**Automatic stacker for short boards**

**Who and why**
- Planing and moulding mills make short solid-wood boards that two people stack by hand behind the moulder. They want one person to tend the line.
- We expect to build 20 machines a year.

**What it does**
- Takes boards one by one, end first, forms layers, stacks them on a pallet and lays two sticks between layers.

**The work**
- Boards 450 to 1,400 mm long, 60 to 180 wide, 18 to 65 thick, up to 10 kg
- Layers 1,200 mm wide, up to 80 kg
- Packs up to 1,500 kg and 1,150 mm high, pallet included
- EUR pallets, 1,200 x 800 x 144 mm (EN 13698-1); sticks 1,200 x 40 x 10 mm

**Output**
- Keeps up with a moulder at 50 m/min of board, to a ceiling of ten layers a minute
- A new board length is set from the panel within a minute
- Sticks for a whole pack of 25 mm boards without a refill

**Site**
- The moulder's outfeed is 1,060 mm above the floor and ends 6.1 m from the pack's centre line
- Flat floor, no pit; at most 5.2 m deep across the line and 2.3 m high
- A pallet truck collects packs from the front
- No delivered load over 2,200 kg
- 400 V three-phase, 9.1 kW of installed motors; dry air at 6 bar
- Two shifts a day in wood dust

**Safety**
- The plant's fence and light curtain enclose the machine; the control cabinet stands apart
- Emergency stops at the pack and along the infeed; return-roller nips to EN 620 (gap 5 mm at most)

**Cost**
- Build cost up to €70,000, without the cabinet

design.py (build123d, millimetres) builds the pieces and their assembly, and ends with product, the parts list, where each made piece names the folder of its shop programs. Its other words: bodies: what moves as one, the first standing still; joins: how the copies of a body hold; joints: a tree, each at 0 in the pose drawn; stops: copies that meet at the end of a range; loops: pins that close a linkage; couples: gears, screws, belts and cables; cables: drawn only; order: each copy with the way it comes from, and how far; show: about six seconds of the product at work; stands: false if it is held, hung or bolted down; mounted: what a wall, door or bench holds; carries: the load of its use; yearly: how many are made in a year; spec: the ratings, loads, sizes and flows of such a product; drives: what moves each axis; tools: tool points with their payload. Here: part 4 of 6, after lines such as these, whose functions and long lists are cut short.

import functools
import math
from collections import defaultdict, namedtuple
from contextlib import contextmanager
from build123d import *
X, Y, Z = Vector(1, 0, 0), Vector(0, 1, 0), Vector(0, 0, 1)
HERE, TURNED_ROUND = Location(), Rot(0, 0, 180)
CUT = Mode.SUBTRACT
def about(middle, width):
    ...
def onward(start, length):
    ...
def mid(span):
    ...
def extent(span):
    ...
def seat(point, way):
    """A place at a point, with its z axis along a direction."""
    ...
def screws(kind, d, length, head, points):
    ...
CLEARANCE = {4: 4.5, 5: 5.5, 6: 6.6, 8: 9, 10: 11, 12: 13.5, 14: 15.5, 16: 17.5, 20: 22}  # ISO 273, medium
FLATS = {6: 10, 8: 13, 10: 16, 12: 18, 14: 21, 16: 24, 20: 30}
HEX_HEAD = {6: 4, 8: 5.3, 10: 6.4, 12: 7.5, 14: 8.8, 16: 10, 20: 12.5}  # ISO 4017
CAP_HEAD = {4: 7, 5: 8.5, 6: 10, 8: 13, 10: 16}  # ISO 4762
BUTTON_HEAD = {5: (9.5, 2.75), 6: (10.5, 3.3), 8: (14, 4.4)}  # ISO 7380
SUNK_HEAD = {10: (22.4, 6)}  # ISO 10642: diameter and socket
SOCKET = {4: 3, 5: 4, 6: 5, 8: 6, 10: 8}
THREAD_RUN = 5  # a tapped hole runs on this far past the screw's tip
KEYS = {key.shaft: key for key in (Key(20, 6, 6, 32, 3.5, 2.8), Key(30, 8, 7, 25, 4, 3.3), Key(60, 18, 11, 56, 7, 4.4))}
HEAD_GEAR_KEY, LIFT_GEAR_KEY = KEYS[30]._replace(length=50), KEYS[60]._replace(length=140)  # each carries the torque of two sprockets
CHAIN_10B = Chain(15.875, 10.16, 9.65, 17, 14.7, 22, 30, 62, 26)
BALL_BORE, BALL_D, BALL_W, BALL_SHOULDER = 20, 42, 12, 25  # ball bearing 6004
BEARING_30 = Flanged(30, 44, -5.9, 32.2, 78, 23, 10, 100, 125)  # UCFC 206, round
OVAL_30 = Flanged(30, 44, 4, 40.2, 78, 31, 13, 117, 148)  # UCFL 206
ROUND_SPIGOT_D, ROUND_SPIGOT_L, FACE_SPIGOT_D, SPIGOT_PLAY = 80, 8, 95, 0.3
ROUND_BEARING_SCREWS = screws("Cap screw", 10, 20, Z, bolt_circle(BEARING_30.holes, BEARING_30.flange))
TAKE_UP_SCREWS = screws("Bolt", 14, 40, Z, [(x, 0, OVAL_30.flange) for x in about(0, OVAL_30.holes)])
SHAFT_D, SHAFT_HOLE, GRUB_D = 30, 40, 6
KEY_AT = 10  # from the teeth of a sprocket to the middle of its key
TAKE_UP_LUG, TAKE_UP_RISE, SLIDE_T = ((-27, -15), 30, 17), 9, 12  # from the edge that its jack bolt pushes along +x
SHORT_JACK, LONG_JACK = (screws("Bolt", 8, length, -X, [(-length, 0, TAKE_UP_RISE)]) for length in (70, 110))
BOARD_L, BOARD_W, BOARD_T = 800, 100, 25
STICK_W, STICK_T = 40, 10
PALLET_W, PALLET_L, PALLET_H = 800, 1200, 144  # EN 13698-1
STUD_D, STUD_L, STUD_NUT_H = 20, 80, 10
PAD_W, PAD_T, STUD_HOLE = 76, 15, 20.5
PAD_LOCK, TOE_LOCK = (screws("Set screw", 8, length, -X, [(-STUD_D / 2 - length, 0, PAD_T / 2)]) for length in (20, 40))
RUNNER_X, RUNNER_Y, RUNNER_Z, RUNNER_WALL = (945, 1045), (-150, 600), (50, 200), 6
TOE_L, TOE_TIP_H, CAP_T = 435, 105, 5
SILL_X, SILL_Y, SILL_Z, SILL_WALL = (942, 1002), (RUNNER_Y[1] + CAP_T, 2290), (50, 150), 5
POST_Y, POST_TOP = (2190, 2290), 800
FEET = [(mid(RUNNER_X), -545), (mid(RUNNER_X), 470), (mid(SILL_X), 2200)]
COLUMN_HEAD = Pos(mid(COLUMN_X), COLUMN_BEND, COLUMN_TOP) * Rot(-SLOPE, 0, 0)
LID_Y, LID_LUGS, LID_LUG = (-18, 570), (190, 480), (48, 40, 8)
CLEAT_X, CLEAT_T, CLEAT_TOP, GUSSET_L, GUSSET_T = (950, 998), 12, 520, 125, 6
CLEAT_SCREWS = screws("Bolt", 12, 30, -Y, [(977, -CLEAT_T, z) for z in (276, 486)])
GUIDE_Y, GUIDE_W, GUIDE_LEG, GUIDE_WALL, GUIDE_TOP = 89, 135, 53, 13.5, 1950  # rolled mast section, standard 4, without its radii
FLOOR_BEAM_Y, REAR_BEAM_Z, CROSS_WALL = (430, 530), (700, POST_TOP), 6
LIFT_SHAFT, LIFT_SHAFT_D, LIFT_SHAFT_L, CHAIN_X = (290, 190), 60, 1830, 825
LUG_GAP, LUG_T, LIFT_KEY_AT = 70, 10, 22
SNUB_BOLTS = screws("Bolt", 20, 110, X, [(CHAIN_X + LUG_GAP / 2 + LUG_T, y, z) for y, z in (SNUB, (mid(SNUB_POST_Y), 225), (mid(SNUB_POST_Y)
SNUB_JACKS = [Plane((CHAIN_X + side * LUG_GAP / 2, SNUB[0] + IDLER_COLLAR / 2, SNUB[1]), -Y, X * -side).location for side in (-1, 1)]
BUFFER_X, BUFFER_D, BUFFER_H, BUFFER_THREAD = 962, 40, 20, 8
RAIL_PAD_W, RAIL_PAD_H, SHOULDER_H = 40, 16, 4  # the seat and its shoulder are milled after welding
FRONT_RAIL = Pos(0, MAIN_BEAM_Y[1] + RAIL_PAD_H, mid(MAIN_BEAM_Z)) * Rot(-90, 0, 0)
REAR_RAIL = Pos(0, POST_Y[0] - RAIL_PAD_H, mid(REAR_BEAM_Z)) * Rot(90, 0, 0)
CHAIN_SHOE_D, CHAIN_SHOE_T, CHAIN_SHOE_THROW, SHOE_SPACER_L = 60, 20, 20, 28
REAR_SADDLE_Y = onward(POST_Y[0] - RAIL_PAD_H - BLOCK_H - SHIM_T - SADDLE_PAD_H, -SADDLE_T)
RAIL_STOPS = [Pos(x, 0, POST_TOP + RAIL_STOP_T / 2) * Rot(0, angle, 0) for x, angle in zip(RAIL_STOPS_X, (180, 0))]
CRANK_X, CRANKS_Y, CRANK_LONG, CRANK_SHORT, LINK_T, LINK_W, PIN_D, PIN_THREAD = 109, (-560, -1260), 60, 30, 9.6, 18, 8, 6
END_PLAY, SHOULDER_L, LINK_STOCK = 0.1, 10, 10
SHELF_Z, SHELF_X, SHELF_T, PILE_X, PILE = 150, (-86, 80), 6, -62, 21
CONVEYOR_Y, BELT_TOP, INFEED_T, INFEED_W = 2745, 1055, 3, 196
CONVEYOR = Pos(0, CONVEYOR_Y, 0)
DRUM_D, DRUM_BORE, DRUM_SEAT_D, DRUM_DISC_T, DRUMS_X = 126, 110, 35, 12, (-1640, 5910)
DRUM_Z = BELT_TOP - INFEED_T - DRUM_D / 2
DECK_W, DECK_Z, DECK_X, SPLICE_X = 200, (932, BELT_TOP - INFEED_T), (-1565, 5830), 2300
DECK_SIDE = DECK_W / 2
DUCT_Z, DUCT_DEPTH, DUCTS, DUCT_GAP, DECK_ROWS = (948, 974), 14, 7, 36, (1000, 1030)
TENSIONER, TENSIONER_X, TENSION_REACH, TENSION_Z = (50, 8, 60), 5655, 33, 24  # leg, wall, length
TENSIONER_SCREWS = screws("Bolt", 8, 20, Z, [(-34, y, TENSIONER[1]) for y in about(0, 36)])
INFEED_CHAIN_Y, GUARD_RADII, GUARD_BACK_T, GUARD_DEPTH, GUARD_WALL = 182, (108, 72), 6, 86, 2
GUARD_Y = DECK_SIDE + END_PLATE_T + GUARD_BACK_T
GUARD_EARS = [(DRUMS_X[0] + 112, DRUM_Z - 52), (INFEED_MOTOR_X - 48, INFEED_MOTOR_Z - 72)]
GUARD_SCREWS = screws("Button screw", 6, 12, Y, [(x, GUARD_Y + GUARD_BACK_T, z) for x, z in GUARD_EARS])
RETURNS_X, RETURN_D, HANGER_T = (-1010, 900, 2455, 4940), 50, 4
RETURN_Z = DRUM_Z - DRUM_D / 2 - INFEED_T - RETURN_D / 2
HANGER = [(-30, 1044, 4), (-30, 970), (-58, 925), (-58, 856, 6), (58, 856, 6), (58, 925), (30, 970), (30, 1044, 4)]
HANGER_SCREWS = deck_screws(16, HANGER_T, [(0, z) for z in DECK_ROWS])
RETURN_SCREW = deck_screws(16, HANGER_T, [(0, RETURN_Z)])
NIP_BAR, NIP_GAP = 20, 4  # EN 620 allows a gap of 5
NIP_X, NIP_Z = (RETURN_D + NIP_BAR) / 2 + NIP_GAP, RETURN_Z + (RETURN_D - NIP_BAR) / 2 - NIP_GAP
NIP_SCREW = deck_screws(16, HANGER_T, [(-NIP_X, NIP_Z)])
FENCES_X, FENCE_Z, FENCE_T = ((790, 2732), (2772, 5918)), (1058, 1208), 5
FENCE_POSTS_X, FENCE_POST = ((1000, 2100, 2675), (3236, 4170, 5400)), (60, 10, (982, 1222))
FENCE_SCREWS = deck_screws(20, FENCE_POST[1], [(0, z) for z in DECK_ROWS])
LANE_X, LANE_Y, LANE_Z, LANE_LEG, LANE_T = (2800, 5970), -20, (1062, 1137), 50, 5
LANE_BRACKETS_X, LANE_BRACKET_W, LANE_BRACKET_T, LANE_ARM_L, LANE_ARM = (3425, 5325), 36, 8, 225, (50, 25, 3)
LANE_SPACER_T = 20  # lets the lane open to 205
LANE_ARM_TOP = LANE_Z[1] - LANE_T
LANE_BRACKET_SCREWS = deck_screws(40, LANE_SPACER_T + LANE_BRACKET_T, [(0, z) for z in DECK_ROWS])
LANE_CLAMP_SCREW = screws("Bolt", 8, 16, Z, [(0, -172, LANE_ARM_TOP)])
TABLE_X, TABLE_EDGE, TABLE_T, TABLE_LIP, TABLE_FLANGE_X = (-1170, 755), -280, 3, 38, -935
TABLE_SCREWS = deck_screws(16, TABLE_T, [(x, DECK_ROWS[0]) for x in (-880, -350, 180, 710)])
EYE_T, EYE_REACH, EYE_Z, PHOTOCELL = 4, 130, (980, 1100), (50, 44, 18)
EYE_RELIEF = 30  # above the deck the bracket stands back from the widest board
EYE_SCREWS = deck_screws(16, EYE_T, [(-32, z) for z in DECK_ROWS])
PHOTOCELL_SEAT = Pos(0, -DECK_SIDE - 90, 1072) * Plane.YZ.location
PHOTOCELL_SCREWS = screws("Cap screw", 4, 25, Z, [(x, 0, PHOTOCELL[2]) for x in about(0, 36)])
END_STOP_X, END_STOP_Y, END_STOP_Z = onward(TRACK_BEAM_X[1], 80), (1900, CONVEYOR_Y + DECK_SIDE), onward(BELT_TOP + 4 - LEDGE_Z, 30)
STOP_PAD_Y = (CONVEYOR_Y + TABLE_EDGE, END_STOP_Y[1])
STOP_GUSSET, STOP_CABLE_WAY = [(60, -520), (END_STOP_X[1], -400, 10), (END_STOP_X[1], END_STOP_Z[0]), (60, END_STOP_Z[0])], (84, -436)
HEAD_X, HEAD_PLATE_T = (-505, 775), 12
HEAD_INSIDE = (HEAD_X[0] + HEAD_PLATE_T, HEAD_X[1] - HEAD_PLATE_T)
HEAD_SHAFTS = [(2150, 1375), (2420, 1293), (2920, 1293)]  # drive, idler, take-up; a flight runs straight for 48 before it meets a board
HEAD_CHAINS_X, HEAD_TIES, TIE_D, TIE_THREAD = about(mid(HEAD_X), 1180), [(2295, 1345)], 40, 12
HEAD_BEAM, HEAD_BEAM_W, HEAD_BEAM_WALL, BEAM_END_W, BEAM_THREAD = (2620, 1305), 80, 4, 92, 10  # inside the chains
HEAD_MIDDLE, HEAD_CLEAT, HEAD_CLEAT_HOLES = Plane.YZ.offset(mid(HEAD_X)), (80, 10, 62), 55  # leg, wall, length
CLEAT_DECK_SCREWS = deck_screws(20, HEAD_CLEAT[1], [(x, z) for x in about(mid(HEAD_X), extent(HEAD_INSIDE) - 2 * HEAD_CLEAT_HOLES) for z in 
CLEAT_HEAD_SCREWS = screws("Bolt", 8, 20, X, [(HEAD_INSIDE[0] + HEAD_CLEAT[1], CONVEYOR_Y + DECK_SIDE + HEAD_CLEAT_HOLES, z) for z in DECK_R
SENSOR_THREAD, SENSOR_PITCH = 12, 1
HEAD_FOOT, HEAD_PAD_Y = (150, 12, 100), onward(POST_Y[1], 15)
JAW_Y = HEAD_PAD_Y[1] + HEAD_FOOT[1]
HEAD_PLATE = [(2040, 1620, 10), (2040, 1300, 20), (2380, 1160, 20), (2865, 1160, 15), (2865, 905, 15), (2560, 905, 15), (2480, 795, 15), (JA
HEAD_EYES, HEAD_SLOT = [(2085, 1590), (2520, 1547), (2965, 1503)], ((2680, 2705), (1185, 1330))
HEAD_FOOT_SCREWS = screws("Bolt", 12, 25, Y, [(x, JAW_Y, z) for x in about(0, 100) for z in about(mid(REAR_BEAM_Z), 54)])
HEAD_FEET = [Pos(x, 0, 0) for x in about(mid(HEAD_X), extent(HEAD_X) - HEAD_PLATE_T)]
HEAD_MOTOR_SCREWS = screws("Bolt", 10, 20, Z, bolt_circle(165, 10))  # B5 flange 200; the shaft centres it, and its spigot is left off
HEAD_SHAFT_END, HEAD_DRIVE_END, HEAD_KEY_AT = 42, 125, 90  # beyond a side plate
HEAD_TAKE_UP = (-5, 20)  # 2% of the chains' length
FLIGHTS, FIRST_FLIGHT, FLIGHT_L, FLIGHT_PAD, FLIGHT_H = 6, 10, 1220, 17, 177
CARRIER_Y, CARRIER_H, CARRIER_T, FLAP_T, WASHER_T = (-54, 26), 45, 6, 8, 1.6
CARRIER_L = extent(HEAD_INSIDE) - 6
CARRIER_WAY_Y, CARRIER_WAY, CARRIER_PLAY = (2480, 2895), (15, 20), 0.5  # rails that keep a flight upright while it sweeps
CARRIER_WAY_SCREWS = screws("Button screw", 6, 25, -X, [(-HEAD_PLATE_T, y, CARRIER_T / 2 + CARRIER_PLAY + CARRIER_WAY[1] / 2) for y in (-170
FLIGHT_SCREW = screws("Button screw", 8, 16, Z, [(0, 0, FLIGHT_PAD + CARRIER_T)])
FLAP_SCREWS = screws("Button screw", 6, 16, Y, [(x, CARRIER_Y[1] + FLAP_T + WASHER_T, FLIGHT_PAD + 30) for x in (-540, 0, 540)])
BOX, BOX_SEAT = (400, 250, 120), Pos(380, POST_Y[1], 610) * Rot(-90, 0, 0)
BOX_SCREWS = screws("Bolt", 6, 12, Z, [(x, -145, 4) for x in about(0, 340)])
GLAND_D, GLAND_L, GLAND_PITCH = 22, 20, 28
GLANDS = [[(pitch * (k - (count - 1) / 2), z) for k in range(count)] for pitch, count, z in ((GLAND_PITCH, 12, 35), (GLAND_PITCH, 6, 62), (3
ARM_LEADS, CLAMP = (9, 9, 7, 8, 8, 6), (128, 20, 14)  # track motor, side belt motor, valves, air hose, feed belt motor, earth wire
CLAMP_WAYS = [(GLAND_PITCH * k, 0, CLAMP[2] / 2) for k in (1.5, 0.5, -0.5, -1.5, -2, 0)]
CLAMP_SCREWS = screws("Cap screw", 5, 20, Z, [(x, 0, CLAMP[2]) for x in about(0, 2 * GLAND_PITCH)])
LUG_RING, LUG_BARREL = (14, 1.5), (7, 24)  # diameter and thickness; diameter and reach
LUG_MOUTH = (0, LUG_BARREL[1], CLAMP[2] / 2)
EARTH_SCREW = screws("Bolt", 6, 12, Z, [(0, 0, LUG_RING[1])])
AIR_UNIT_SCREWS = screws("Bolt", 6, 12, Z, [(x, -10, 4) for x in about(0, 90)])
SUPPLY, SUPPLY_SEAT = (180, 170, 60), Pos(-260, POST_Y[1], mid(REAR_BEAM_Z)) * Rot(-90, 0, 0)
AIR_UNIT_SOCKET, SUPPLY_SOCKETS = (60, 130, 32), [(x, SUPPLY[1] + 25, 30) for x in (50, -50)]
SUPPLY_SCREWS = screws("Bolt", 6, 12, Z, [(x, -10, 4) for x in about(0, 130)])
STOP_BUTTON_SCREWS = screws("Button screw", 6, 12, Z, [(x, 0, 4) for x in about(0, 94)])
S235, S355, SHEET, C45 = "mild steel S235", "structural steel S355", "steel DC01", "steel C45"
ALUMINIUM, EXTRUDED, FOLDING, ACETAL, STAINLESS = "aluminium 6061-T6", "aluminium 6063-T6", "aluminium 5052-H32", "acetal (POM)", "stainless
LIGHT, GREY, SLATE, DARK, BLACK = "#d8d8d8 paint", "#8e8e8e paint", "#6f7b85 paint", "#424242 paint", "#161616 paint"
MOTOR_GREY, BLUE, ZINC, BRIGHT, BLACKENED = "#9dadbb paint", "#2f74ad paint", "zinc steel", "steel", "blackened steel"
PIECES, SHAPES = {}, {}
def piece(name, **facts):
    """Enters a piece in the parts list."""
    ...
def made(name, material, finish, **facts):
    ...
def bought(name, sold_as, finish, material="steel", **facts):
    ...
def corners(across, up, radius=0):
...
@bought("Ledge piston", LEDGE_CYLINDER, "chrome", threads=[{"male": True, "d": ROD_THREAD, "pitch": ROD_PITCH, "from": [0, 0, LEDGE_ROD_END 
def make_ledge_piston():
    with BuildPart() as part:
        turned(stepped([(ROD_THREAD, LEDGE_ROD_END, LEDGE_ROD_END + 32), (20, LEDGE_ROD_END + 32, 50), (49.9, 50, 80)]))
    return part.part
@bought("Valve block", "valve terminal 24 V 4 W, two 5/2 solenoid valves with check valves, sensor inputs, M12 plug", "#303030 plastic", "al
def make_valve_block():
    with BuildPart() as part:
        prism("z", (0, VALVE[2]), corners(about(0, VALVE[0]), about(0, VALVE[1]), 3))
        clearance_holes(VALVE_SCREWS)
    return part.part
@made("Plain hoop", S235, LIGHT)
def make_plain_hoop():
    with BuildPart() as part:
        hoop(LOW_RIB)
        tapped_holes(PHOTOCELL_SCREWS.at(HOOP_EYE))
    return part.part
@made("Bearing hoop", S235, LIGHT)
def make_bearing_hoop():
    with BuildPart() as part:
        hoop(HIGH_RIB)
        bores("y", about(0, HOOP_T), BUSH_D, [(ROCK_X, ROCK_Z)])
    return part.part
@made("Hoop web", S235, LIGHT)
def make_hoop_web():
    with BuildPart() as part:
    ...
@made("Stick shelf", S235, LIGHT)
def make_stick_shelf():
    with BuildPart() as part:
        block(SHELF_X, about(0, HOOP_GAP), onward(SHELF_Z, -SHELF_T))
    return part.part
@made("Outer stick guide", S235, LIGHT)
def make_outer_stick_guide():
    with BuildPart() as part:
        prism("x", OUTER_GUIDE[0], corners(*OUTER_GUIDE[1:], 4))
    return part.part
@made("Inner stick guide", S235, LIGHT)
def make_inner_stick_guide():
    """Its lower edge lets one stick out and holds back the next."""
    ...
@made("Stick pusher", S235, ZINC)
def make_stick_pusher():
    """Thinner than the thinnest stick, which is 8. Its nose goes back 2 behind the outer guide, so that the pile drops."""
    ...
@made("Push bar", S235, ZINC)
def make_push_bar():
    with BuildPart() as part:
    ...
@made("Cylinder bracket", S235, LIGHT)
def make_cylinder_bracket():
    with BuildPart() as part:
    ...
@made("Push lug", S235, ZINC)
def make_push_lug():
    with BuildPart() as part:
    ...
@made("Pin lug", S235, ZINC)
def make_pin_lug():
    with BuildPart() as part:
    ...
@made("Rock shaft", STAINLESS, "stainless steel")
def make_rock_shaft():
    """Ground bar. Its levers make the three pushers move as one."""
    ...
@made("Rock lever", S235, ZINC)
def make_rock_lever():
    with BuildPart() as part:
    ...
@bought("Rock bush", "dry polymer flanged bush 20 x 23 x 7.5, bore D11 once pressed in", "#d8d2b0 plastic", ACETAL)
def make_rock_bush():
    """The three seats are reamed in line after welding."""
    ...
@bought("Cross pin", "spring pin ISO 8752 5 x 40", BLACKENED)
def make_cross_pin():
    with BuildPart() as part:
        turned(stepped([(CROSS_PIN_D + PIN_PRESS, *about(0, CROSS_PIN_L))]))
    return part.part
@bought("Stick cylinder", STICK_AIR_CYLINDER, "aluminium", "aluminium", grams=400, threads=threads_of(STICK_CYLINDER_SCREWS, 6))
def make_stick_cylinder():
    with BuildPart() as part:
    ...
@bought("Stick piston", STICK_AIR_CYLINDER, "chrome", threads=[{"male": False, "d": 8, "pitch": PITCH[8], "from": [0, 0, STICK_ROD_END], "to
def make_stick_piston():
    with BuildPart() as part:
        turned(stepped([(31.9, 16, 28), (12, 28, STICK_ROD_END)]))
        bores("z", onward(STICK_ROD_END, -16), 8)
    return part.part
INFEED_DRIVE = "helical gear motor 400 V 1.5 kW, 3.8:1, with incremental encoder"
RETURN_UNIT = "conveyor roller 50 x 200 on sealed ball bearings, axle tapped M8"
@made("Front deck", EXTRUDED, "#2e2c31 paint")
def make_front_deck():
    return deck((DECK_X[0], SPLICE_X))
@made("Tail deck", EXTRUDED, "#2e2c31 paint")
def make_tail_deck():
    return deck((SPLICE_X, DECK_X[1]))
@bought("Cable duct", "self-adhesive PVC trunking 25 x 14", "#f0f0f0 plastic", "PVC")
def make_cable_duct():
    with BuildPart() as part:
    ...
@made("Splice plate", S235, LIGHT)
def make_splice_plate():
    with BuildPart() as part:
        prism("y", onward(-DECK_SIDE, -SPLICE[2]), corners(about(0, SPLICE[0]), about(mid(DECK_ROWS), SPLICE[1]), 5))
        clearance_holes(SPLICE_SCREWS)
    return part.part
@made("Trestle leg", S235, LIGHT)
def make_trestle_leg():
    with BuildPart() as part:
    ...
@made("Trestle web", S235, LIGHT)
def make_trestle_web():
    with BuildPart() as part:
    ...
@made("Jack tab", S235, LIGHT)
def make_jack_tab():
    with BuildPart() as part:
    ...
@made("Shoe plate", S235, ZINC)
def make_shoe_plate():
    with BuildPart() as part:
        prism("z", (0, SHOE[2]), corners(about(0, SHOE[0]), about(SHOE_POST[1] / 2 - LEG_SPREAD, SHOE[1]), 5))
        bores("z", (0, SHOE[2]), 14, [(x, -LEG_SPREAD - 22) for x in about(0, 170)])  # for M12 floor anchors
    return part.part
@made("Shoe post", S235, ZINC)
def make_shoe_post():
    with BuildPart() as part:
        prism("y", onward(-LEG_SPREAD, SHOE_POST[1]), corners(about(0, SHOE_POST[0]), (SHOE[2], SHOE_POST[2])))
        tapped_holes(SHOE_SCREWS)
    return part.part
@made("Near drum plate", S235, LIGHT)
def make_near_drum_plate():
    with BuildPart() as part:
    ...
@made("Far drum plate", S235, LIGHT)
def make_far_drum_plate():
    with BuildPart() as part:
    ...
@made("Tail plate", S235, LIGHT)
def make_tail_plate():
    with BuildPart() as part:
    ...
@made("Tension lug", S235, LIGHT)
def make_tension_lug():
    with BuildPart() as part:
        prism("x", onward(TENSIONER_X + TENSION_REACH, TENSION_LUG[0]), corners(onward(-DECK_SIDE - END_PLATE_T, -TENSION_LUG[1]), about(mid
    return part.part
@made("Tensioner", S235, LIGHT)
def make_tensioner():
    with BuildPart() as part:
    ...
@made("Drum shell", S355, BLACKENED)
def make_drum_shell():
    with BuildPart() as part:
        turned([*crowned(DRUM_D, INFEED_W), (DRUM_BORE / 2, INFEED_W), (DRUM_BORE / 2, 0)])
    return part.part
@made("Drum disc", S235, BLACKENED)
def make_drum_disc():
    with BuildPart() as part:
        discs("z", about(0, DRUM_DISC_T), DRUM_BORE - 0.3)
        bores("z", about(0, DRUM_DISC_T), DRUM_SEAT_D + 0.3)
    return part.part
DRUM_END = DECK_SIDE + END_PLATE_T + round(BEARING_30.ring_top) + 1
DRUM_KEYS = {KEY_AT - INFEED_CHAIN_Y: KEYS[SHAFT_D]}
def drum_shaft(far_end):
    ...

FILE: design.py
@made("Drive drum shaft", S355, BLACKENED)
def make_drive_drum_shaft():
    with BuildPart() as part:
        drum_shaft(INFEED_CHAIN_Y + 8)
        keyseats(DRUM_KEYS)
    return part.part


@made("Tail drum shaft", S355, BLACKENED)
def make_tail_drum_shaft():
    with BuildPart() as part:
        drum_shaft(DRUM_END)
    return part.part


@bought("Infeed belt", "conveyor belt 196 x 3, green polyurethane on polyester fabric, spliced endless", "#27772f plastic", "TPU")
def make_infeed_belt():
    return flat_belt("y", INFEED_W, [(x, DRUM_Z) for x in DRUMS_X], DRUM_D, INFEED_T)


@bought("Infeed gearmotor", INFEED_DRIVE, MOTOR_GREY, grams=26000, threads=FACE_THREADS)
def make_infeed_gearmotor():
    with BuildPart() as part:
        inline_gearmotor(156, 100, 345)
        prism("x", (-125, -60), corners(about(-20, 90), (190, 300), 8))  # terminal box
    return part.part


@bought("Infeed output", INFEED_DRIVE, BRIGHT)
def make_infeed_output():
    return output_shaft(SHAFT_D, INFEED_CHAIN_Y - DECK_SIDE + 8, INFEED_CHAIN_Y - DECK_SIDE - KEY_AT)


@bought("Infeed chain", "roller chain ISO 606 08B-1, 48 links", BLACKENED)
def make_infeed_chain():
    with BuildPart() as part:
        roller_chain(INFEED_LOOP, "y")
    return part.part


@bought("Setting chain", "roller chain ISO 606 08B-1, 48 links", BLACKENED)
def make_setting_chain():
    with BuildPart() as part:
        roller_chain(SETTING_LOOP)
    return part.part


@made("Guard back", S235, BLACK)
def make_guard_back():
    with BuildPart() as part:
        span = onward(GUARD_Y, -GUARD_BACK_T)
        pear("y", span, *INFEED_LOOP.wheels, GUARD_RADII)
        discs("y", span, 36, GUARD_EARS)
        bores("y", span, BEARING_30.length + 5, INFEED_LOOP.wheels[:1])
        bores("y", span, 60, INFEED_LOOP.wheels[1:])
        clearance_holes(INFEED_MOTOR_SCREWS, INFEED_SHOE_BOLT)
        tapped_holes(GUARD_SCREWS)
    return part.part


@made("Guard band", SHEET, BLACK)
def make_guard_band():
    """A strip that is rolled round both sprockets and closed by a weld."""
    with BuildPart() as part:
        span, (drum, motor) = onward(GUARD_Y, GUARD_DEPTH - GUARD_WALL), INFEED_LOOP.wheels
        pear("y", span, drum, motor, GUARD_RADII)
        pear("y", span, drum, motor, [radius - GUARD_WALL for radius in GUARD_RADII], CUT)
        across = (motor - drum).normalized().rotate(Axis.Z, -tangent_angle(drum, motor, GUARD_RADII))
        oblong("y", span, (drum + motor) / 2, (drum + motor) / 2 + across * GUARD_RADII[0], 0.4, CUT)
    return part.part


@made("Guard face", SHEET, BLACK)
def make_guard_face():
    with BuildPart() as part:
        pear("y", onward(GUARD_Y + GUARD_DEPTH, -GUARD_WALL), *INFEED_LOOP.wheels, GUARD_RADII)
    return part.part


@made("Guard flange", S235, BLACK)
def make_guard_flange():
    with BuildPart() as part:
        span = onward(GUARD_Y, GUARD_BACK_T)
        pear("y", span, *INFEED_LOOP.wheels, [radius + 8 for radius in GUARD_RADII])
        discs("y", span, 36, GUARD_EARS)
        pear("y", span, *INFEED_LOOP.wheels, [radius + 0.1 for radius in GUARD_RADII], CUT)
        clearance_holes(GUARD_SCREWS)
    return part.part


@made("Roller hanger", S235, LIGHT)
def make_roller_hanger():
    with BuildPart() as part:
        prism("y", onward(-DECK_SIDE, -HANGER_T), HANGER)
        clearance_holes(HANGER_SCREWS, RETURN_SCREW, NIP_SCREW, other_side(NIP_SCREW, Plane.YZ))  # it serves on either side
    return part.part


RETURN_AXLE_SCREWS = RETURN_SCREW.at(Pos(0, 0, -RETURN_Z), Pos(0, 0, -RETURN_Z) * TURNED_ROUND)


@bought("Return axle", RETURN_UNIT, BRIGHT, threads=threads_of(RETURN_AXLE_SCREWS, HANGER_T))
def make_return_axle():
    with BuildPart() as part:
        discs("y", about(0, DECK_W), 14)
        for y in about(0, DECK_W - 2):
            discs("y", about(y, 2), 20)
        tapped_holes(RETURN_AXLE_SCREWS)
    return part.part


@bought("Return roller", RETURN_UNIT, ZINC, grams=600)
def make_return_roller():
    with BuildPart() as part:
        discs("y", about(0, DECK_W - 4.2), RETURN_D)
        bores("y", about(0, DECK_W), 14.1)
    return part.part


@made("Nip guard", S235, ZINC)
def make_nip_guard():
    """Fills the gap in which the belt runs on to a return roller."""
    with BuildPart() as part:
        block(about(-NIP_X, NIP_BAR), about(0, DECK_W), about(NIP_Z, NIP_BAR))
        tapped_holes(NIP_SCREW, other_side(NIP_SCREW))
    return part.part


@made("Short fence", S235, LIGHT)
def make_short_fence():
    with BuildPart() as part:
        block(FENCES_X[0], onward(DECK_SIDE, -FENCE_T), FENCE_Z)
    return part.part


@made("Long fence", S235, LIGHT)
def make_long_fence():
    with BuildPart() as part:
        block(FENCES_X[1], onward(DECK_SIDE, -FENCE_T), FENCE_Z)
    return part.part


@made("Fence post", S235, LIGHT)
def make_fence_post():
    with BuildPart() as part:
        width, thickness, height = FENCE_POST
        prism("y", onward(DECK_SIDE, thickness), corners(about(0, width), height, 5))
        clearance_holes(other_side(FENCE_SCREWS))
    return part.part


@made("Lane rail", S235, LIGHT)
def make_lane_rail():
    with BuildPart() as part:
        angle_bar("x", LANE_X, (LANE_Y, LANE_Z[1]), (-LANE_LEG, LANE_Z[0] - LANE_Z[1]), LANE_T)
    return part.part


@made("Lane arm", S235, LIGHT)
def make_lane_arm():
    """Its slot sets the lane for boards from 50 to 200 wide."""
    with BuildPart() as part:
        width, height, thickness = LANE_ARM
        span, top = onward(LANE_Y - LANE_T, -LANE_ARM_L), LANE_ARM_TOP
        folded("y", span, [(width / 2, top - height), (width / 2, top), (-width / 2, top), (-width / 2, top - height)], thickness, thickness)
        oblong("z", onward(top, -thickness), (0, span[0] + 12), (0, span[1] - 55), CLEARANCE[8], CUT)
    return part.part


@made("Lane bracket", S235, LIGHT)
def make_lane_bracket():
    with BuildPart() as part:
        top, back = LANE_ARM_TOP - LANE_ARM[2], -DECK_SIDE - LANE_SPACER_T
        folded("x", about(0, LANE_BRACKET_W), [(back, DUCT_Z[0]), (back, top), (back - 70, top)], LANE_BRACKET_T, 10)
        clearance_holes(LANE_BRACKET_SCREWS)
        tapped_holes(LANE_CLAMP_SCREW)
    return part.part


@made("Lane spacer", S235, LIGHT)
def make_lane_spacer():
    with BuildPart() as part:
        prism("y", onward(-DECK_SIDE, -LANE_SPACER_T), corners(about(0, LANE_BRACKET_W), about(mid(DECK_ROWS), 60), 3))
        clearance_holes(LANE_BRACKET_SCREWS)
    return part.part


@made("Transfer table", S235, LIGHT)
def make_transfer_table():
    with BuildPart() as part:
        top, bend = DECK_Z[1] + 1, 2 * TABLE_T
        folded("x", TABLE_X, [(-DECK_SIDE, DECK_ROWS[0] - 16), (-DECK_SIDE, top), (TABLE_EDGE, top), (TABLE_EDGE, top - TABLE_LIP)], TABLE_T, TABLE_T)
        block((TABLE_X[0], TABLE_FLANGE_X), (-DECK_SIDE - bend - 4, 0), (DUCT_Z[1], top), CUT)  # clears the trestle and the roller hanger
        clearance_holes(TABLE_SCREWS)
    return part.part


@made("Photocell bracket", S235, LIGHT)
def make_photocell_bracket():
    with BuildPart() as part:
        folded("z", EYE_Z, [(0, -DECK_SIDE - EYE_REACH), (0, -DECK_SIDE), (-44, -DECK_SIDE)], EYE_T, EYE_T)
        block(about(0, EYE_REACH), (-DECK_SIDE - EYE_RELIEF, 0), (DECK_Z[1], EYE_Z[1]), CUT)
        clearance_holes(EYE_SCREWS)
        tapped_holes(PHOTOCELL_SCREWS.at(PHOTOCELL_SEAT))
    return part.part


@bought("Photocell", "diffuse photoelectric sensor 24 V PNP, M12 plug", "#9fb8a8 plastic", "ABS", grams=50)
def make_photocell():
    with BuildPart() as part:
        prism("z", (0, PHOTOCELL[2]), corners(about(0, PHOTOCELL[0]), about(0, PHOTOCELL[1]), 4))
        clearance_holes(PHOTOCELL_SCREWS)
    return part.part


# ================================================================ Sweeping head
HEAD_DRIVE = "helical gear motor 400 V 2.2 kW, 7:1, with brake, encoder and forced fan, hollow shaft 30"
HEAD_SIDES = ((HEAD_X[0], -X), (HEAD_X[1], X))
HOME_SENSOR = Pos(HEAD_INSIDE[1], CARRIER_WAY_Y[0] - 20, SWEEP_Z) * TURNED_ROUND * Plane.YZ.location  # sees each carrier leave the rails
SENSOR_SPAN = (-58.5, 1.5)


def take_up_seat(x, out):
    return Plane(origin=(x, *HEAD_SHAFTS[2]), x_dir=Z, z_dir=out).location


def head_tensioner(x, out):
    """The place of the angle whose bolt pushes a take-up bearing to the rear."""
    y, z = HEAD_SHAFTS[2]
    return Plane(origin=(x, y - OVAL_30.boss / 2 - TENSION_REACH, z), x_dir=Y, z_dir=out).location


def tie_screws(x, out):
    return screws("Bolt", TIE_THREAD, 30, out, [(x, y, z) for y, z in HEAD_TIES])


def beam_screws(x, out):
    return screws("Bolt", BEAM_THREAD, 25, out, [(x, y, z) for y in about(HEAD_BEAM[0], 50) for z in about(HEAD_BEAM[1], 50)])


def head_plate(x, out):
    """A C-shaped plate that reaches round the conveyor from behind."""
    span = onward(x, -out.X * HEAD_PLATE_T)
    prism("x", span, HEAD_PLATE)
    bores("x", span, ROUND_SPIGOT_D + SPIGOT_PLAY, HEAD_SHAFTS[:2])
    oblong("x", span, *[Vector(HEAD_SHAFTS[2]) + X * shift for shift in HEAD_TAKE_UP], SHAFT_HOLE, CUT)
    bores("x", span, 14, HEAD_EYES)
    fixed, take_up = ROUND_BEARING_SCREWS.at(*[seat((x, y, z), out) for y, z in HEAD_SHAFTS[:2]]), TAKE_UP_SCREWS.at(take_up_seat(x, out))
    for _, y, z in (place.position for place in take_up.places):
        oblong("x", span, *[(y + shift, z) for shift in HEAD_TAKE_UP], CLEARANCE[take_up.d], CUT)
    prism("x", span, corners(*HEAD_SLOT, 10), CUT)
    bores("x", span, CLEAT_HEAD_SCREWS.d, [tuple(place.position)[1:] for place in CLEAT_HEAD_SCREWS.places])
    tapped_holes(fixed, TENSIONER_SCREWS.at(head_tensioner(x, out)))
    clearance_holes(tie_screws(x, out), beam_screws(x, out), CARRIER_WAY_SCREWS.at(*CARRIER_WAYS[out.X > 0]))


@made("Near head plate", S235, LIGHT)
def make_near_head_plate():
    with BuildPart() as part:
        head_plate(*HEAD_SIDES[0])
    return part.part


@made("Far head plate", S235, LIGHT)
def make_far_head_plate():
    with BuildPart() as part:
        head_plate(*HEAD_SIDES[1])
        tapped_holes(HEAD_MOTOR_SCREWS.at(seat((HEAD_X[1], *HEAD_SHAFTS[0]), X)))
        sink([HOME_SENSOR], SENSOR_THREAD, HEAD_PLATE_T)
    return part.part


HEAD_FOOTPRINT = corners(about(0, HEAD_FOOT[0]), about(mid(REAR_BEAM_Z), HEAD_FOOT[2]), 6)


@made("Head pad", S235, LIGHT)
def make_head_pad():
    with BuildPart() as part:
        prism("y", HEAD_PAD_Y, HEAD_FOOTPRINT)
        tapped_holes(HEAD_FOOT_SCREWS)
    return part.part


@made("Head foot", S235, LIGHT)
def make_head_foot():
    with BuildPart() as part:
        prism("y", (HEAD_PAD_Y[1], JAW_Y), HEAD_FOOTPRINT)
        clearance_holes(HEAD_FOOT_SCREWS)
    return part.part


@made("Head tie", S235, DARK)
def make_head_tie():
    with BuildPart() as part:
        length = extent(HEAD_INSIDE)
        discs("x", (0, length), TIE_D)
        bores("x", (0, 2 * TIE_THREAD), TIE_THREAD)
        bores("x", onward(length, -2 * TIE_THREAD), TIE_THREAD)
    return part.part


@made("Head beam", S235, DARK)
def make_head_beam():
    """Makes a stiff portal of the two side plates."""
    with BuildPart() as part:
        span = (HEAD_INSIDE[0] + HEAD_PLATE_T, HEAD_INSIDE[1] - HEAD_PLATE_T)
        tube("x", span, *[about(middle, HEAD_BEAM_W) for middle in HEAD_BEAM], HEAD_BEAM_WALL)
    return part.part


@made("Head beam end", S235, DARK)
def make_head_beam_end():
    with BuildPart() as part:
        prism("x", onward(HEAD_INSIDE[0], HEAD_PLATE_T), corners(*[about(middle, BEAM_END_W) for middle in HEAD_BEAM], 6))
        tapped_holes(beam_screws(*HEAD_SIDES[0]))
    return part.part


@made("Head cleat", S235, LIGHT)
def make_head_cleat():
    """Braces the neck of a side plate on the conveyor's deck."""
    with BuildPart() as part:
        leg, wall, length = HEAD_CLEAT
        angle_bar("z", about(mid(DECK_ROWS), length), (HEAD_INSIDE[0], CONVEYOR_Y + DECK_SIDE), (leg, leg), wall)
        clearance_holes(CLEAT_HEAD_SCREWS, other_side(CLEAT_DECK_SCREWS).at(CONVEYOR))
    return part.part


@made("Board stop", S355, LIGHT)
def make_board_stop():
    """It goes with the length setting, so that a board of any length comes to rest in line with the tracks before it is swept."""
    with BuildPart() as part:
        block(END_STOP_X, END_STOP_Y, END_STOP_Z)
    return part.part


@made("Stop gusset", S235, LIGHT)
def make_stop_gusset():
    with BuildPart() as part:
        prism("y", REAR_SADDLE_Y, STOP_GUSSET)
        bores("y", REAR_SADDLE_Y, 18, [STOP_CABLE_WAY])
    return part.part


@bought("Stop pad", "self-adhesive buffer strip 54 x 30, damping polyurethane foam with a sliding face", "#c8c8c8 plastic", "foam")
def make_stop_pad():
    with BuildPart() as part:
        block((0, END_STOP_X[0]), STOP_PAD_Y, END_STOP_Z)
    return part.part


HEAD_KEYS = dict.fromkeys((HEAD_CHAINS_X[0] + KEY_AT, HEAD_CHAINS_X[1] - KEY_AT), KEYS[SHAFT_D])
HEAD_DRIVE_KEYS = {**HEAD_KEYS, HEAD_X[1] + HEAD_KEY_AT: HEAD_GEAR_KEY}


@made("Head drive shaft", C45, BRIGHT)
def make_head_drive_shaft():
    with BuildPart() as part:
        turned(stepped([(SHAFT_D, HEAD_X[0] - HEAD_SHAFT_END, HEAD_X[1] + HEAD_DRIVE_END)]))
        keyseats(HEAD_DRIVE_KEYS)
    return part.part


@made("Head idler shaft", C45, BRIGHT)
def make_head_idler_shaft():
    with BuildPart() as part:
        turned(stepped([(SHAFT_D, HEAD_X[0] - HEAD_SHAFT_END, HEAD_X[1] + HEAD_SHAFT_END)]))
        keyseats(HEAD_KEYS)
    return part.part


ATTACHMENT_T = 11
PAD_SCREWS = FLIGHT_SCREW._replace(length=CARRIER_T + ATTACHMENT_T - THREAD_RUN).at(*FLIGHT_SEATS)


@bought("Head chain", "roller chain ISO 606 10B-1, 120 links, with six tapped attachments", BLACKENED, grams=2100, threads=threads_of(PAD_SCREWS, CARRIER_T))
def make_head_chain():
    with BuildPart() as part:
        roller_chain(HEAD_LOOP)
        with Locations(*FLIGHT_SEATS), Locations((0, 0, FLIGHT_PAD)):
            Box(CHAIN_10B.outer + 3, 26, ATTACHMENT_T, align=(Align.CENTER, Align.CENTER, Align.MAX))
        tapped_holes(PAD_SCREWS)
    return part.part


@made("Carrier rail", ACETAL, "#e8e8e8 plastic")
def make_carrier_rail():
    with BuildPart() as part:
        (front, rear), (low, high) = about(0, extent(CARRIER_WAY_Y)), onward(CARRIER_T / 2 + CARRIER_PLAY, CARRIER_WAY[1])
        prism("x", (0, CARRIER_WAY[0]), [(front, low + 6), (front + 20, low), (rear - 20, low), (rear, low + 6), (rear, high, 3), (front, high, 3)])
        tapped_holes(CARRIER_WAY_SCREWS)
    return part.part


@made("Flight carrier", FOLDING, "aluminium")
def make_flight_carrier():
    """The ends of its base run between the carrier rails."""
    with BuildPart() as part:
        back, front = CARRIER_Y
        folded("x", about(0, FLIGHT_L), [(back, FLIGHT_PAD), (front, FLIGHT_PAD), (front, FLIGHT_PAD + CARRIER_H)], CARRIER_T, 8)
        prism("z", onward(FLIGHT_PAD, CARRIER_T), corners(about(0, CARRIER_L), (back, front - 3 * CARRIER_T), 4))
        clearance_holes(FLIGHT_SCREW.at(*[Pos(x - mid(HEAD_X), 0, 0) for x in HEAD_CHAINS_X]))
        tapped_holes(FLAP_SCREWS)
    return part.part


@bought("Flight flap", "strip brush 1220 x 160 x 8: stiff nylon bristles 1.6 thick and 115 free, in a drilled back", "#3c3c3c plastic", "nylon bristle", grams=1400, flexible=True)
def make_flight_flap():
    """The bristles push the board, and bend aside where they pass over the board stop."""
    with BuildPart() as part:
        prism("y", onward(CARRIER_Y[1], FLAP_T), corners(about(0, FLIGHT_L), (FLIGHT_PAD, FLIGHT_H), 4))
        clearance_holes(FLAP_SCREWS)
    return part.part


@bought("Head gearmotor", HEAD_DRIVE, MOTOR_GREY, grams=52000)
def make_head_gearmotor():
    with BuildPart() as part:
        discs("z", (0, 10), 200)
        discs("z", (10, 60), 138)  # lantern round the shaft's bearing
        prism("z", (60, 185), corners(about(0, 180), (-105, 95), 55))
        for rib in (95, 140):
            prism("z", about(rib, 10), corners(about(0, 190), (-110, 100), 60))
        turned([(0, 185), (72, 185), (72, 205), (98, 205), (98, 222), (86, 222), (86, 440), (92, 440), (92, 615, 12), (0, 615)])
        prism("y", (70, 105), corners(about(0, 90), (270, 390), 8))
        prism("y", (105, 160), corners(about(0, 120), (245, 415), 12))  # terminal box
        prism("y", (80, 155), corners(about(0, 100), (485, 605), 8))  # the fan's terminal box
        bores("z", (0, 52), BEARING_30.length + 2)
        bores("z", (52, 135), 45.1)
        clearance_holes(HEAD_MOTOR_SCREWS)
    return part.part


@bought("Head output", HEAD_DRIVE, BRIGHT)
def make_head_output():
    with BuildPart() as part:
        discs("z", (54, 134.9), 45)
        keyed_bore(SHAFT_D, (54, HEAD_DRIVE_END))
    return part.part


@bought("Home sensor", "inductive proximity sensor M12 x 1 for all metals, range 4 mm, 24 V PNP", "chrome", threads=[{"male": True, "d": SENSOR_THREAD, "pitch": SENSOR_PITCH, "from": [0, 0, SENSOR_SPAN[1]], "to": [0, 0, SENSOR_SPAN[0]]}])
def make_home_sensor():
    with BuildPart() as part:
        turned(stepped([(SENSOR_THREAD, *SENSOR_SPAN)]))
    return part.part


# ================================================================ Supply
def plug_socket(mouth):
    """A keyed M12 socket that looks along +y."""
    discs("y", onward(mouth[1], -15), 14, [mouth[::2]])

@bought("Terminal box", "terminal box 400 x 250 x 120, IP65, with terminals, fieldbus I/O and cable glands", LIGHT, grams=9000)
def make_terminal_box():
    with BuildPart() as part:
        width, height, depth = BOX
        prism("z", (0, depth), corners(about(0, width), about(0, height), 6))
        block(about(0, width - 4), about(0, height - 4), (2, depth - 2), CUT)
        block(about(0, width - 20), (-height / 2 - 35, 1 - height / 2), (0, 4))
        discs("y", onward(height / 2, GLAND_L), GLAND_D, [gland for row in GLANDS for gland in row])
        for y in (-60, 0, 60):
            prism("x", onward(width / 2, 30), corners(about(y, 44), about(depth / 2, 100), 5))  # keyed sockets for the cabinet's leads
        clearance_holes(BOX_SCREWS)
    return part.part


@bought("Air service unit", "air service unit G1/2: lockable valve, filter-regulator 6 bar, soft-start dump valve 24 V", "aluminium", "aluminium", grams=1800)
def make_air_service_unit():
    with BuildPart() as part:
        block(about(0, 120), (-25, 60), (0, 4))
        prism("z", (0, 64), corners(about(0, 170), (55, 115), 5))
        discs("y", (115, 215), 48, [(0, 34)])  # filter bowl
        discs("z", (64, 84), 44, [(0, 85)])  # gauge
        discs("x", (-125, -85), 20, [(85, 32)])  # inlet, for the shop's air; the two outlets are in the other end
        bores("x", (-125, -85), 12, [(85, 32)])
        plug_socket(AIR_UNIT_SOCKET)
        clearance_holes(AIR_UNIT_SCREWS)
    return part.part


@bought("Power supply", "field power supply IP67, 400 V AC to 24 V DC 5 A, electronically fused", "aluminium", "aluminium", grams=1300)
def make_power_supply():
    with BuildPart() as part:
        width, height, depth = SUPPLY
        block(about(0, width - 20), (-25, 15), (0, 4))
        prism("z", (0, depth), corners(about(0, width), onward(10, height), 8))
        for mouth in SUPPLY_SOCKETS:
            plug_socket(mouth)
        clearance_holes(SUPPLY_SCREWS)
    return part.part


@bought("Cable clamp", "split strain relief block for six cables", "#303030 plastic", "PP")
def make_cable_clamp():
    with BuildPart() as part:
        prism("z", (0, CLAMP[2]), corners(about(0, CLAMP[0]), about(0, CLAMP[1]), 3))
        for d, (x, _, z) in zip(ARM_LEADS, CLAMP_WAYS):
            bores("y", about(0, CLAMP[1]), d, [(x, z)])
        clearance_holes(CLAMP_SCREWS)
    return part.part


@bought("Earth lug", "ring terminal M6 for a 10 mm2 earth wire, serrated", "tin", "copper")
def make_earth_lug():
    with BuildPart() as part:
        discs("z", (0, LUG_RING[1]), LUG_RING[0])
        prism("x", about(0, 5), [(5, 0), (10, 0), (14, LUG_MOUTH[2]), (12, LUG_MOUTH[2]), (9, LUG_RING[1]), (5, LUG_RING[1])])
        discs("y", (12, LUG_BARREL[1]), LUG_BARREL[0], [LUG_MOUTH[::2]])
        clearance_holes(EARTH_SCREW)
    return part.part


@bought("Stop button", "emergency stop station 24 V, two channels", "#d8b400 plastic", "PC", grams=300)
def make_stop_button():
    with BuildPart() as part:
        prism("z", (0, 4), corners(about(0, 112), about(0, 40), 5))
        prism("z", (0, 52), corners(about(0, 72), about(0, 72), 6))
        turned([(0, 52), (12, 52), (12, 64), (20, 64), (20, 76, 6), (0, 76)])
        clearance_holes(STOP_BUTTON_SCREWS)
    return part.part


# ================================================================ The work
def side_by_side(count, width, thickness, edge):
    top = []
    for k in range(count):
        left = (k - count / 2) * width
        top += [(left, thickness / 2 - edge), (left + edge, thickness / 2), (left + width - edge, thickness / 2)]
    top.append((count * width / 2, thickness / 2 - edge))
    return [(a, -b) for a, b in top] + top[::-1]


@bought("Pallet", "EUR pallet 1200 x 800", "pine", "pine", prop=True)
def make_pallet():
    with BuildPart() as part:
        plank, edge, middle = 22, 100, 145
        rows = about(0, PALLET_L - middle) + (0,)
        for x, width in ((edge / 2 - PALLET_W / 2, edge), (0, middle), (PALLET_W / 2 - edge / 2, edge)):
            block(about(x, width), about(0, PALLET_L), (0, plank))
            for y in rows:
                block(about(x, width), about(y, middle), (plank, PALLET_H - 2 * plank))
        for y in rows:
            block(about(0, PALLET_W), about(y, middle), onward(PALLET_H - plank, -plank))
        for x, width in [(x, middle) for x in about(0, PALLET_W - middle) + (0,)] + [(x, edge) for x in about(0, (PALLET_W - middle) / 2)]:
            block(about(x, width), about(0, PALLET_L), onward(PALLET_H, -plank))
    return part.part


@bought("Board", "planed pine board 800 x 100 x 25", "pine", "pine", prop=True)
def make_board():
    with BuildPart() as part:
        prism("x", about(0, BOARD_L), side_by_side(1, BOARD_W, BOARD_T, 1.5))
    return part.part


@bought("Board layer", "layer of twelve pine boards 800 x 100 x 25", "pine", "pine", prop=True)
def make_board_layer():
    with BuildPart() as part:
        prism("x", about(0, BOARD_L), side_by_side(PALLET_L // BOARD_W, BOARD_W, BOARD_T, 1.5))
    return part.part


@bought("Stick", "pine stick 1200 x 40 x 10", "pine", "pine", prop=True)
def make_stick():
    with BuildPart() as part:
        block(about(0, STICK_W), about(0, PALLET_L), (0, STICK_T))
    return part.part


@bought("Stick pile", "pile of 21 pine sticks 1200 x 40 x 10", "pine", "pine", prop=True)
def make_stick_pile():
    with BuildPart() as part:
        prism("y", about(0, PALLET_L), [(x, z + PILE * STICK_T / 2) for z, x in side_by_side(PILE, STICK_T, STICK_W, 1)])
    return part.part


# ================================================================ Standard parts
def make_screw(kind, d, length):
    with BuildPart() as part:
        turned([(0, -length), (d / 2 - 0.6, -length), (d / 2, 0.6 - length), (d / 2, 0), (0, 0)])
        if kind == "Bolt":
            hexagon((0, HEX_HEAD[d]), FLATS[d])
        elif kind == "Cap screw":
            discs("z", (0, d), CAP_HEAD[d])
            hexagon((d / 2, d), SOCKET[d], CUT)
        elif kind == "Button screw":
            across, height = BUTTON_HEAD[d]
            turned([(0, 0), (across / 2, 0), (0.45 * across, 0.4 * height), (0.25 * across, height), (0, height)])
            hexagon((height / 3, height), SOCKET[d] - 1, CUT)
        elif kind == "Countersunk screw":
            across, socket = SUNK_HEAD[d]
            turned([(0, 0), (across / 2, 0), (0, -across / 2)])
            hexagon((-0.4 * d, 0), socket, CUT)
        elif kind == "Set screw":
            hexagon((-d / 3, 0), d / 2, CUT)
    return part.part


def make_nut(d, height):
    with BuildPart() as part:
        hexagon((0, height), FLATS[d])
        bores("z", (0, height), d)
    return part.part


def make_key(key):
    """A parallel key as it lies in its seat on the +x side of a shaft along z."""
    with BuildPart() as part:
        start, end = about(0, key.length - key.width)
        oblong("x", onward(key.shaft / 2 - key.shaft_depth, key.height), (0, start), (0, end), key.width)
    return part.part


def make_ring(bore, outside, width):
    with BuildPart() as part:
        discs("z", (0, width), outside)
        bores("z", (0, width), bore)
    return part.part


SCREW_STANDARDS = {"Bolt": "ISO4017", "Cap screw": "ISO4762", "Button screw": "ISO7380", "Countersunk screw": "ISO10642", "Set screw": "ISO4026", "Stud": "ROD"}
piece("Nut M8", bought="ISO4032 M8")(lambda: make_nut(8, 6.8))
piece("Nut M10", bought="ISO4032 M10")(lambda: make_nut(10, 8.4))
piece("Nut M14", bought="ISO4032 M14")(lambda: make_nut(14, 12.8))
piece("Nut M20", bought="ISO4032 M20")(lambda: make_nut(20, 18))
bought("Washer M6", "large washer ISO 7093, 6.4 x 18 x 1.6", ZINC)(lambda: make_ring(6.4, 18, WASHER_T))
bought("Shoe spacer", "steel spacer sleeve 10.5 x 20 x 28", ZINC)(lambda: make_ring(10.5, 20, SHOE_SPACER_L))
piece("Lock nut M12", bought="ISO4035 M12x1")(lambda: make_nut(12, 6))
piece("Lock nut M16", bought="ISO4035 M16x1.5")(lambda: make_nut(16, 8))
piece("Lock nut M20", bought="ISO4035 M20")(lambda: make_nut(STUD_D, STUD_NUT_H))
piece("Bearing inner ring", bought="BEARING 6004")(lambda: make_ring(BALL_BORE, 27, BALL_W))  # ordered sealed on both sides, 2RS
piece("Bearing outer ring", bought="BEARING 6004")(lambda: make_ring(27.6, BALL_D, BALL_W))
KEY_SIZES = {key: f"{key.width}x{key.height}x{key.length}" for key in (*KEYS.values(), HEAD_GEAR_KEY, LIFT_GEAR_KEY)}
for stock_key, key_size in KEY_SIZES.items():
    bought(f"Key {key_size}", f"parallel key DIN 6885 A {key_size}", BRIGHT)(functools.partial(make_key, stock_key))


@piece("Lever pin", bought="ISO2338 8x24")
def make_lever_pin():
    with BuildPart() as part:
        turned(stepped([(PIN_D, 0, 24)]))
    return part.part


@bought("Shoulder screw", "shoulder screw ISO 7379 8 x 10, M6", BLACKENED, threads=[{"male": True, "d": 6, "pitch": 1, "from": [0, 0, 0], "to": [0, 0, -9.5]}])
def make_shoulder_screw():
    with BuildPart() as part:
        turned(stepped([(PIN_THREAD, -9.5, 0), (PIN_D - 0.04, 0, SHOULDER_L), (13, SHOULDER_L, SHOULDER_L + 5.5)]))
        hexagon((SHOULDER_L + 2.5, SHOULDER_L + 5.5), 4, CUT)
    return part.part


# ================================================================ Putting it together
PLACES, BODIES = defaultdict(list), defaultdict(list, frame=[])
ORDER, JOINS, JOINTS, LOOPS, COUPLES, DRIVES, CABLES = ([] for _ in range(7))
Station = namedtuple("Station", "steps frame body mirror")
STATIONS = [Station(ORDER, HERE, "frame", None)]
HANDS = {"right": None, "left": Plane.YZ}
DECK_SIDES = {"near": None, "far": Plane.XZ.offset(-CONVEYOR_Y)}
HUB_BACK = Rot(180, 0, 0)


@contextmanager
def station(**changes):
    """Inside it, places and ways count in this frame, pieces go to this body, and all is mirrored in this plane."""
    STATIONS.append(STATIONS[-1]._replace(**changes))
    yield
    STATIONS.pop()


@contextmanager
def bench(name, way=Z, travel=100, then=(), **changes):
    """A group that is built aside and then brought in."""
    steps = []
    with station(steps=steps, **changes):
        yield
        arrival = way_in(way, travel, then)
    STATIONS[-1].steps.extend([{"group": name, "steps": steps}, {"put": ["@" + name], **arrival}])


def way_in(way, travel, then):
    """From its place outward: so far along a way, and then any further moves."""
    return {"path": [list(heading(move)) for move in (way * travel, *then)]} if then else {"from": list(heading(way)), "travel": travel}


def spot(point, place=HERE):
    _, frame, _, plane = STATIONS[-1]
    point = (frame * place * Pos(point)).position
    return point - plane.z_dir * (2 * (point - plane.origin).dot(plane.z_dir)) if plane else point


def heading(way, place=HERE):
    return spot(way, place) - spot(Vector(), place)

@functools.cache
def symmetry(name):
    """The plane about which a piece is turned over to serve on the other side; a gearmotor is simply turned round."""
    shape = SHAPES[name]()
    middle = shape.bounding_box().center()
    offset = shape.center(CenterOf.MASS) - middle
    return next((Plane(middle, z_dir=axis) for axis in (X, Y, Z) if abs(offset.dot(axis)) < 1e-3), Plane.XZ)


def put(name, *places, way=Z, travel=60, then=(), body=None, together=False, **joins):
    """Adds copies in one step of the order; weld=, press=, glue= and rests= name what they are joined to."""
    steps, frame, usual_body, mirrored = STATIONS[-1]
    handed = mirrored and name.startswith("Right")
    name = name.replace("Right", "Left") if handed else name
    if not together:
        steps.append({"put": [], **way_in(way, travel, then)})
    for place in places or [HERE]:
        if mirrored:
            own = Plane.YZ if handed else symmetry(name)
            origin, x, z = (spot(p - own.z_dir * (2 * (p - own.origin).dot(own.z_dir)), place) for p in (Vector(), X, Z))
            PLACES[name].append(Plane(origin, x - origin, z - origin).location)
        else:
            PLACES[name].append(frame * place)
        copy = f"{name}-{len(PLACES[name])}"
        steps[-1]["put"].append(copy)
        BODIES[body or usual_body].append(copy)
        for how, others in joins.items():
            JOINS.extend([copy, other, how] for other in ([others] if isinstance(others, str) else others))
    return copy


def axis_of(place):
    return place.z_axis.direction


def fasten(*patterns, **more):
    for kind, d, length, places in patterns:
        name = f"{kind} M{d}x{length}"
        if name not in PIECES:
            piece(name, bought=f"{SCREW_STANDARDS[kind]} M{d}x{length}")(functools.partial(make_screw, kind, d, length))
        for k, place in enumerate(places):
            put(name, place, way=axis_of(place), travel=length + 2, together=k > 0 and axis_of(place).dot(axis_of(places[k - 1])) > 0.99, **more)


def set_screw(d, length, bore, z, place):
    """A set screw on the -x side of a hub, with its tip on the shaft."""
    return screws("Set screw", d, length, -X, [(-bore / 2 - length, 0, z)]).at(place)


def joint(name, kind, on, place, **more):
    """A joint along the z axis of a place; it moves the body of the same name."""
    JOINTS.append({"name": name, "type": kind, "on": on, "moves": name, "at": list(spot(Vector(), place)), "axis": list(heading(Z, place)), **more})
    return name


def drive(name, by, rated, peak, speed, **more):
    DRIVES.append({"joint": name, "by": by, "rated": rated, "peak": peak, "speed": speed, **more})


def both(name, right, left=None):
    return {f"right {name}": right, f"left {name}": right if left is None else left}


def put_unit(fixed, moving, place, body, way=None, travel=60):
    """The two parts of a bought unit; the second moves with the body."""
    return [put(fixed, place, way=way or axis_of(place), travel=travel), put(moving, place, body=body, together=True)]


def put_key(key, place, body=None):
    put(f"Key {KEY_SIZES[key]}", place, way=place.x_axis.direction, travel=20, body=body)


def put_sprocket(name, chain, place, travel, body=None, key_at=KEY_AT):
    """A keyed sprocket that is pushed on hub first and held by a set screw."""
    put_key(KEYS[chain.bore], place * Pos(0, 0, key_at), body)
    wheel = put(name, place, way=-axis_of(place), travel=travel, body=body)
    fasten(set_screw(8, 10, chain.bore, chain.hub_length - 8, place), body=body)
    return wheel


def put_bearing(name, size, place, body, pattern=None):
    put_unit(name, name + " ring", place, body, way=None if pattern else -axis_of(place), travel=size.ring_top + 90)
    fasten(set_screw(GRUB_D, 6, size.bore, size.ring_top - 4.5, place), body=body)
    if pattern:
        fasten(pattern.at(place))


def put_jack(place, bolt=SHORT_JACK):
    """A jack bolt and its lock nut, in a take-up lug."""
    put("Nut M8", place * seat((TAKE_UP_LUG[0][0], 0, TAKE_UP_RISE), -X), way=-place.x_axis.direction, travel=50)
    fasten(bolt.at(place))


def put_chain_shoe(place, spacers, bolt):
    for k in range(spacers):
        put("Shoe spacer", place * Pos(0, 0, k * SHOE_SPACER_L), way=axis_of(place), travel=90)
    put("Chain shoe", place * Pos(0, 0, spacers * SHOE_SPACER_L), way=axis_of(place))
    fasten(bolt)


def weld_side_frame():
    toe = Pos(mid(RUNNER_X), RUNNER_Y[0], RUNNER_Z[0])
    width, height = extent(RUNNER_X), extent(RUNNER_Z)
    runner = put("Right runner")
    sole = put("Toe sole", toe, way=-Y, weld=runner)
    sides = [put("Toe side", toe * Pos(x, 0, 0), way=-Y, weld=[runner, sole]) for x in (-width / 2, width / 2 - RUNNER_WALL)]
    put("Toe top", toe * Pos(0, 0, height - RUNNER_WALL) * Rot(math.degrees(math.atan2(height - TOE_TIP_H, TOE_L)), 0, 0), weld=sides)
    put("Toe cap", toe * Pos(0, -TOE_L, 0), way=-Y, weld=sides)
    cap = put("Runner cap", Pos(mid(RUNNER_X), RUNNER_Y[1], RUNNER_Z[0]), way=Y, weld=runner)
    sill = put("Sill", way=Y, weld=cap)
    for foot, member in zip(FEET[1:], (runner, sill)):
        put("Stud pad", Pos(*foot, RUNNER_Z[0] - PAD_T), way=-Z, weld=member)
    put("Bearing pad", way=-X, weld=runner)
    put("Idler bracket", way=-X, weld=runner)
    post = put("Rear post", weld=sill)
    put("Spindle plate", way=-Y, weld=post)
    column = put("Right column", weld=runner)
    put("Cleat backing", way=Y, weld=column)
    put("Right guide channel", way=-X, travel=100, weld=column)
    put("Lid lug", *[COLUMN_HEAD * Pos(0, y, 0) for y in LID_LUGS], way=-X, weld=column)
    cleat = put("Column cleat", way=-Y, weld=runner)
    put("Column gusset", Pos(CLEAT_X[0] + 3, -CLEAT_T, RUNNER_Z[1]), way=-Y, weld=[cleat, runner])
    return runner, sill, post, column


def build_frame():
    with bench("right side frame"):
        runner, sill, post, column = weld_side_frame()
    beams = [put(name, way=-X, weld=end) for name, end in (("Floor beam", runner), ("Sill beam", sill), ("Rear beam", post), ("Main beam", column))]
    floor_beam, sill_beam, rear_beam, main_beam = beams
    with bench("left side frame", X, mirror=HANDS["left"]):
        left_ends = weld_side_frame()
    JOINS.extend([beam, end, "weld"] for beam, end in zip(beams, left_ends))
    put("Panel stay", weld=sill)
    put("Button post", way=X, weld="Toe side-2")  # the right toe's outer side
    put("Torque lug", weld=floor_beam)
    put("Setting motor plate", way=-Z, weld=rear_beam)
    put("Head pad", *HEAD_FEET, way=Y, weld=rear_beam)
    for rail, beam in ((FRONT_RAIL, main_beam), (REAR_RAIL, rear_beam)):
        put("Rail pad", rail * Pos(0, 0, -RAIL_PAD_H), way=axis_of(rail), weld=beam)
    for plane, own_post in zip(HANDS.values(), (post, left_ends[2])):
        with station(mirror=plane):
            put("Knee plate", Pos(SILL_X[0], mid(POST_Y), SILL_Z[1]), way=-Y, weld=[own_post, sill_beam])
            put("Snub post", weld=floor_beam)
            put("Rail stop", *RAIL_STOPS, weld=rear_beam)
            for x in about(CHAIN_X, LUG_GAP + LUG_T)[::-1]:
                put("Idler lug", Pos(x, 0, 0), way=-Y, weld=main_beam)
    for hand, plane in HANDS.items():
        with station(mirror=plane):
            fasten(CLEAT_SCREWS)
            for k, foot in enumerate(FEET):
                with bench(f"{hand} foot {k + 1}", -Z, frame=Pos(*foot, 0)):
                    fasten(screws("Stud", STUD_D, STUD_L, Z, [(0, 0, STUD_L + 1)]), weld=put("Foot plate"))
                    put("Lock nut M20", Pos(0, 0, RUNNER_Z[0] - STUD_NUT_H - (PAD_T if k else 0)))
                fasten(PAD_LOCK.at(Pos(*foot, RUNNER_Z[0] - PAD_T)) if k else TOE_LOCK.at(Pos(*foot, RUNNER_Z[0])))
            put("Lift buffer", Pos(BUFFER_X, GUIDE_Y, RUNNER_Z[1]), travel=15)


def fit_snub(name):
    """An idler between two slotted plates, with a jack bolt behind each end of its sleeve."""
    place = LIFT_LOOP.axle(3) * Pos(0, 0, CHAIN_X)
    for side, x, jack in zip(("inner", "outer"), about(CHAIN_X, LUG_GAP + LUG_T), SNUB_JACKS):
        with bench(f"{name} {side} plate", Z, 250):
            put("Take-up lug", jack, way=axis_of(jack), weld=put("Snub plate", Pos(x, 0, 0)))
            put_jack(jack, LONG_JACK)
    _, wheel = put_unit("Idler sleeve", "Idler sprocket", place, joint(name, "hinge", "frame", place), way=Z, travel=180)
    put("Nut M20", *[head * Pos(0, 0, -LUG_GAP - 2 * LUG_T) * HUB_BACK for head in SNUB_BOLTS.places], travel=300)
    fasten(SNUB_BOLTS, then=[Z * 300, X * -200])
    return wheel
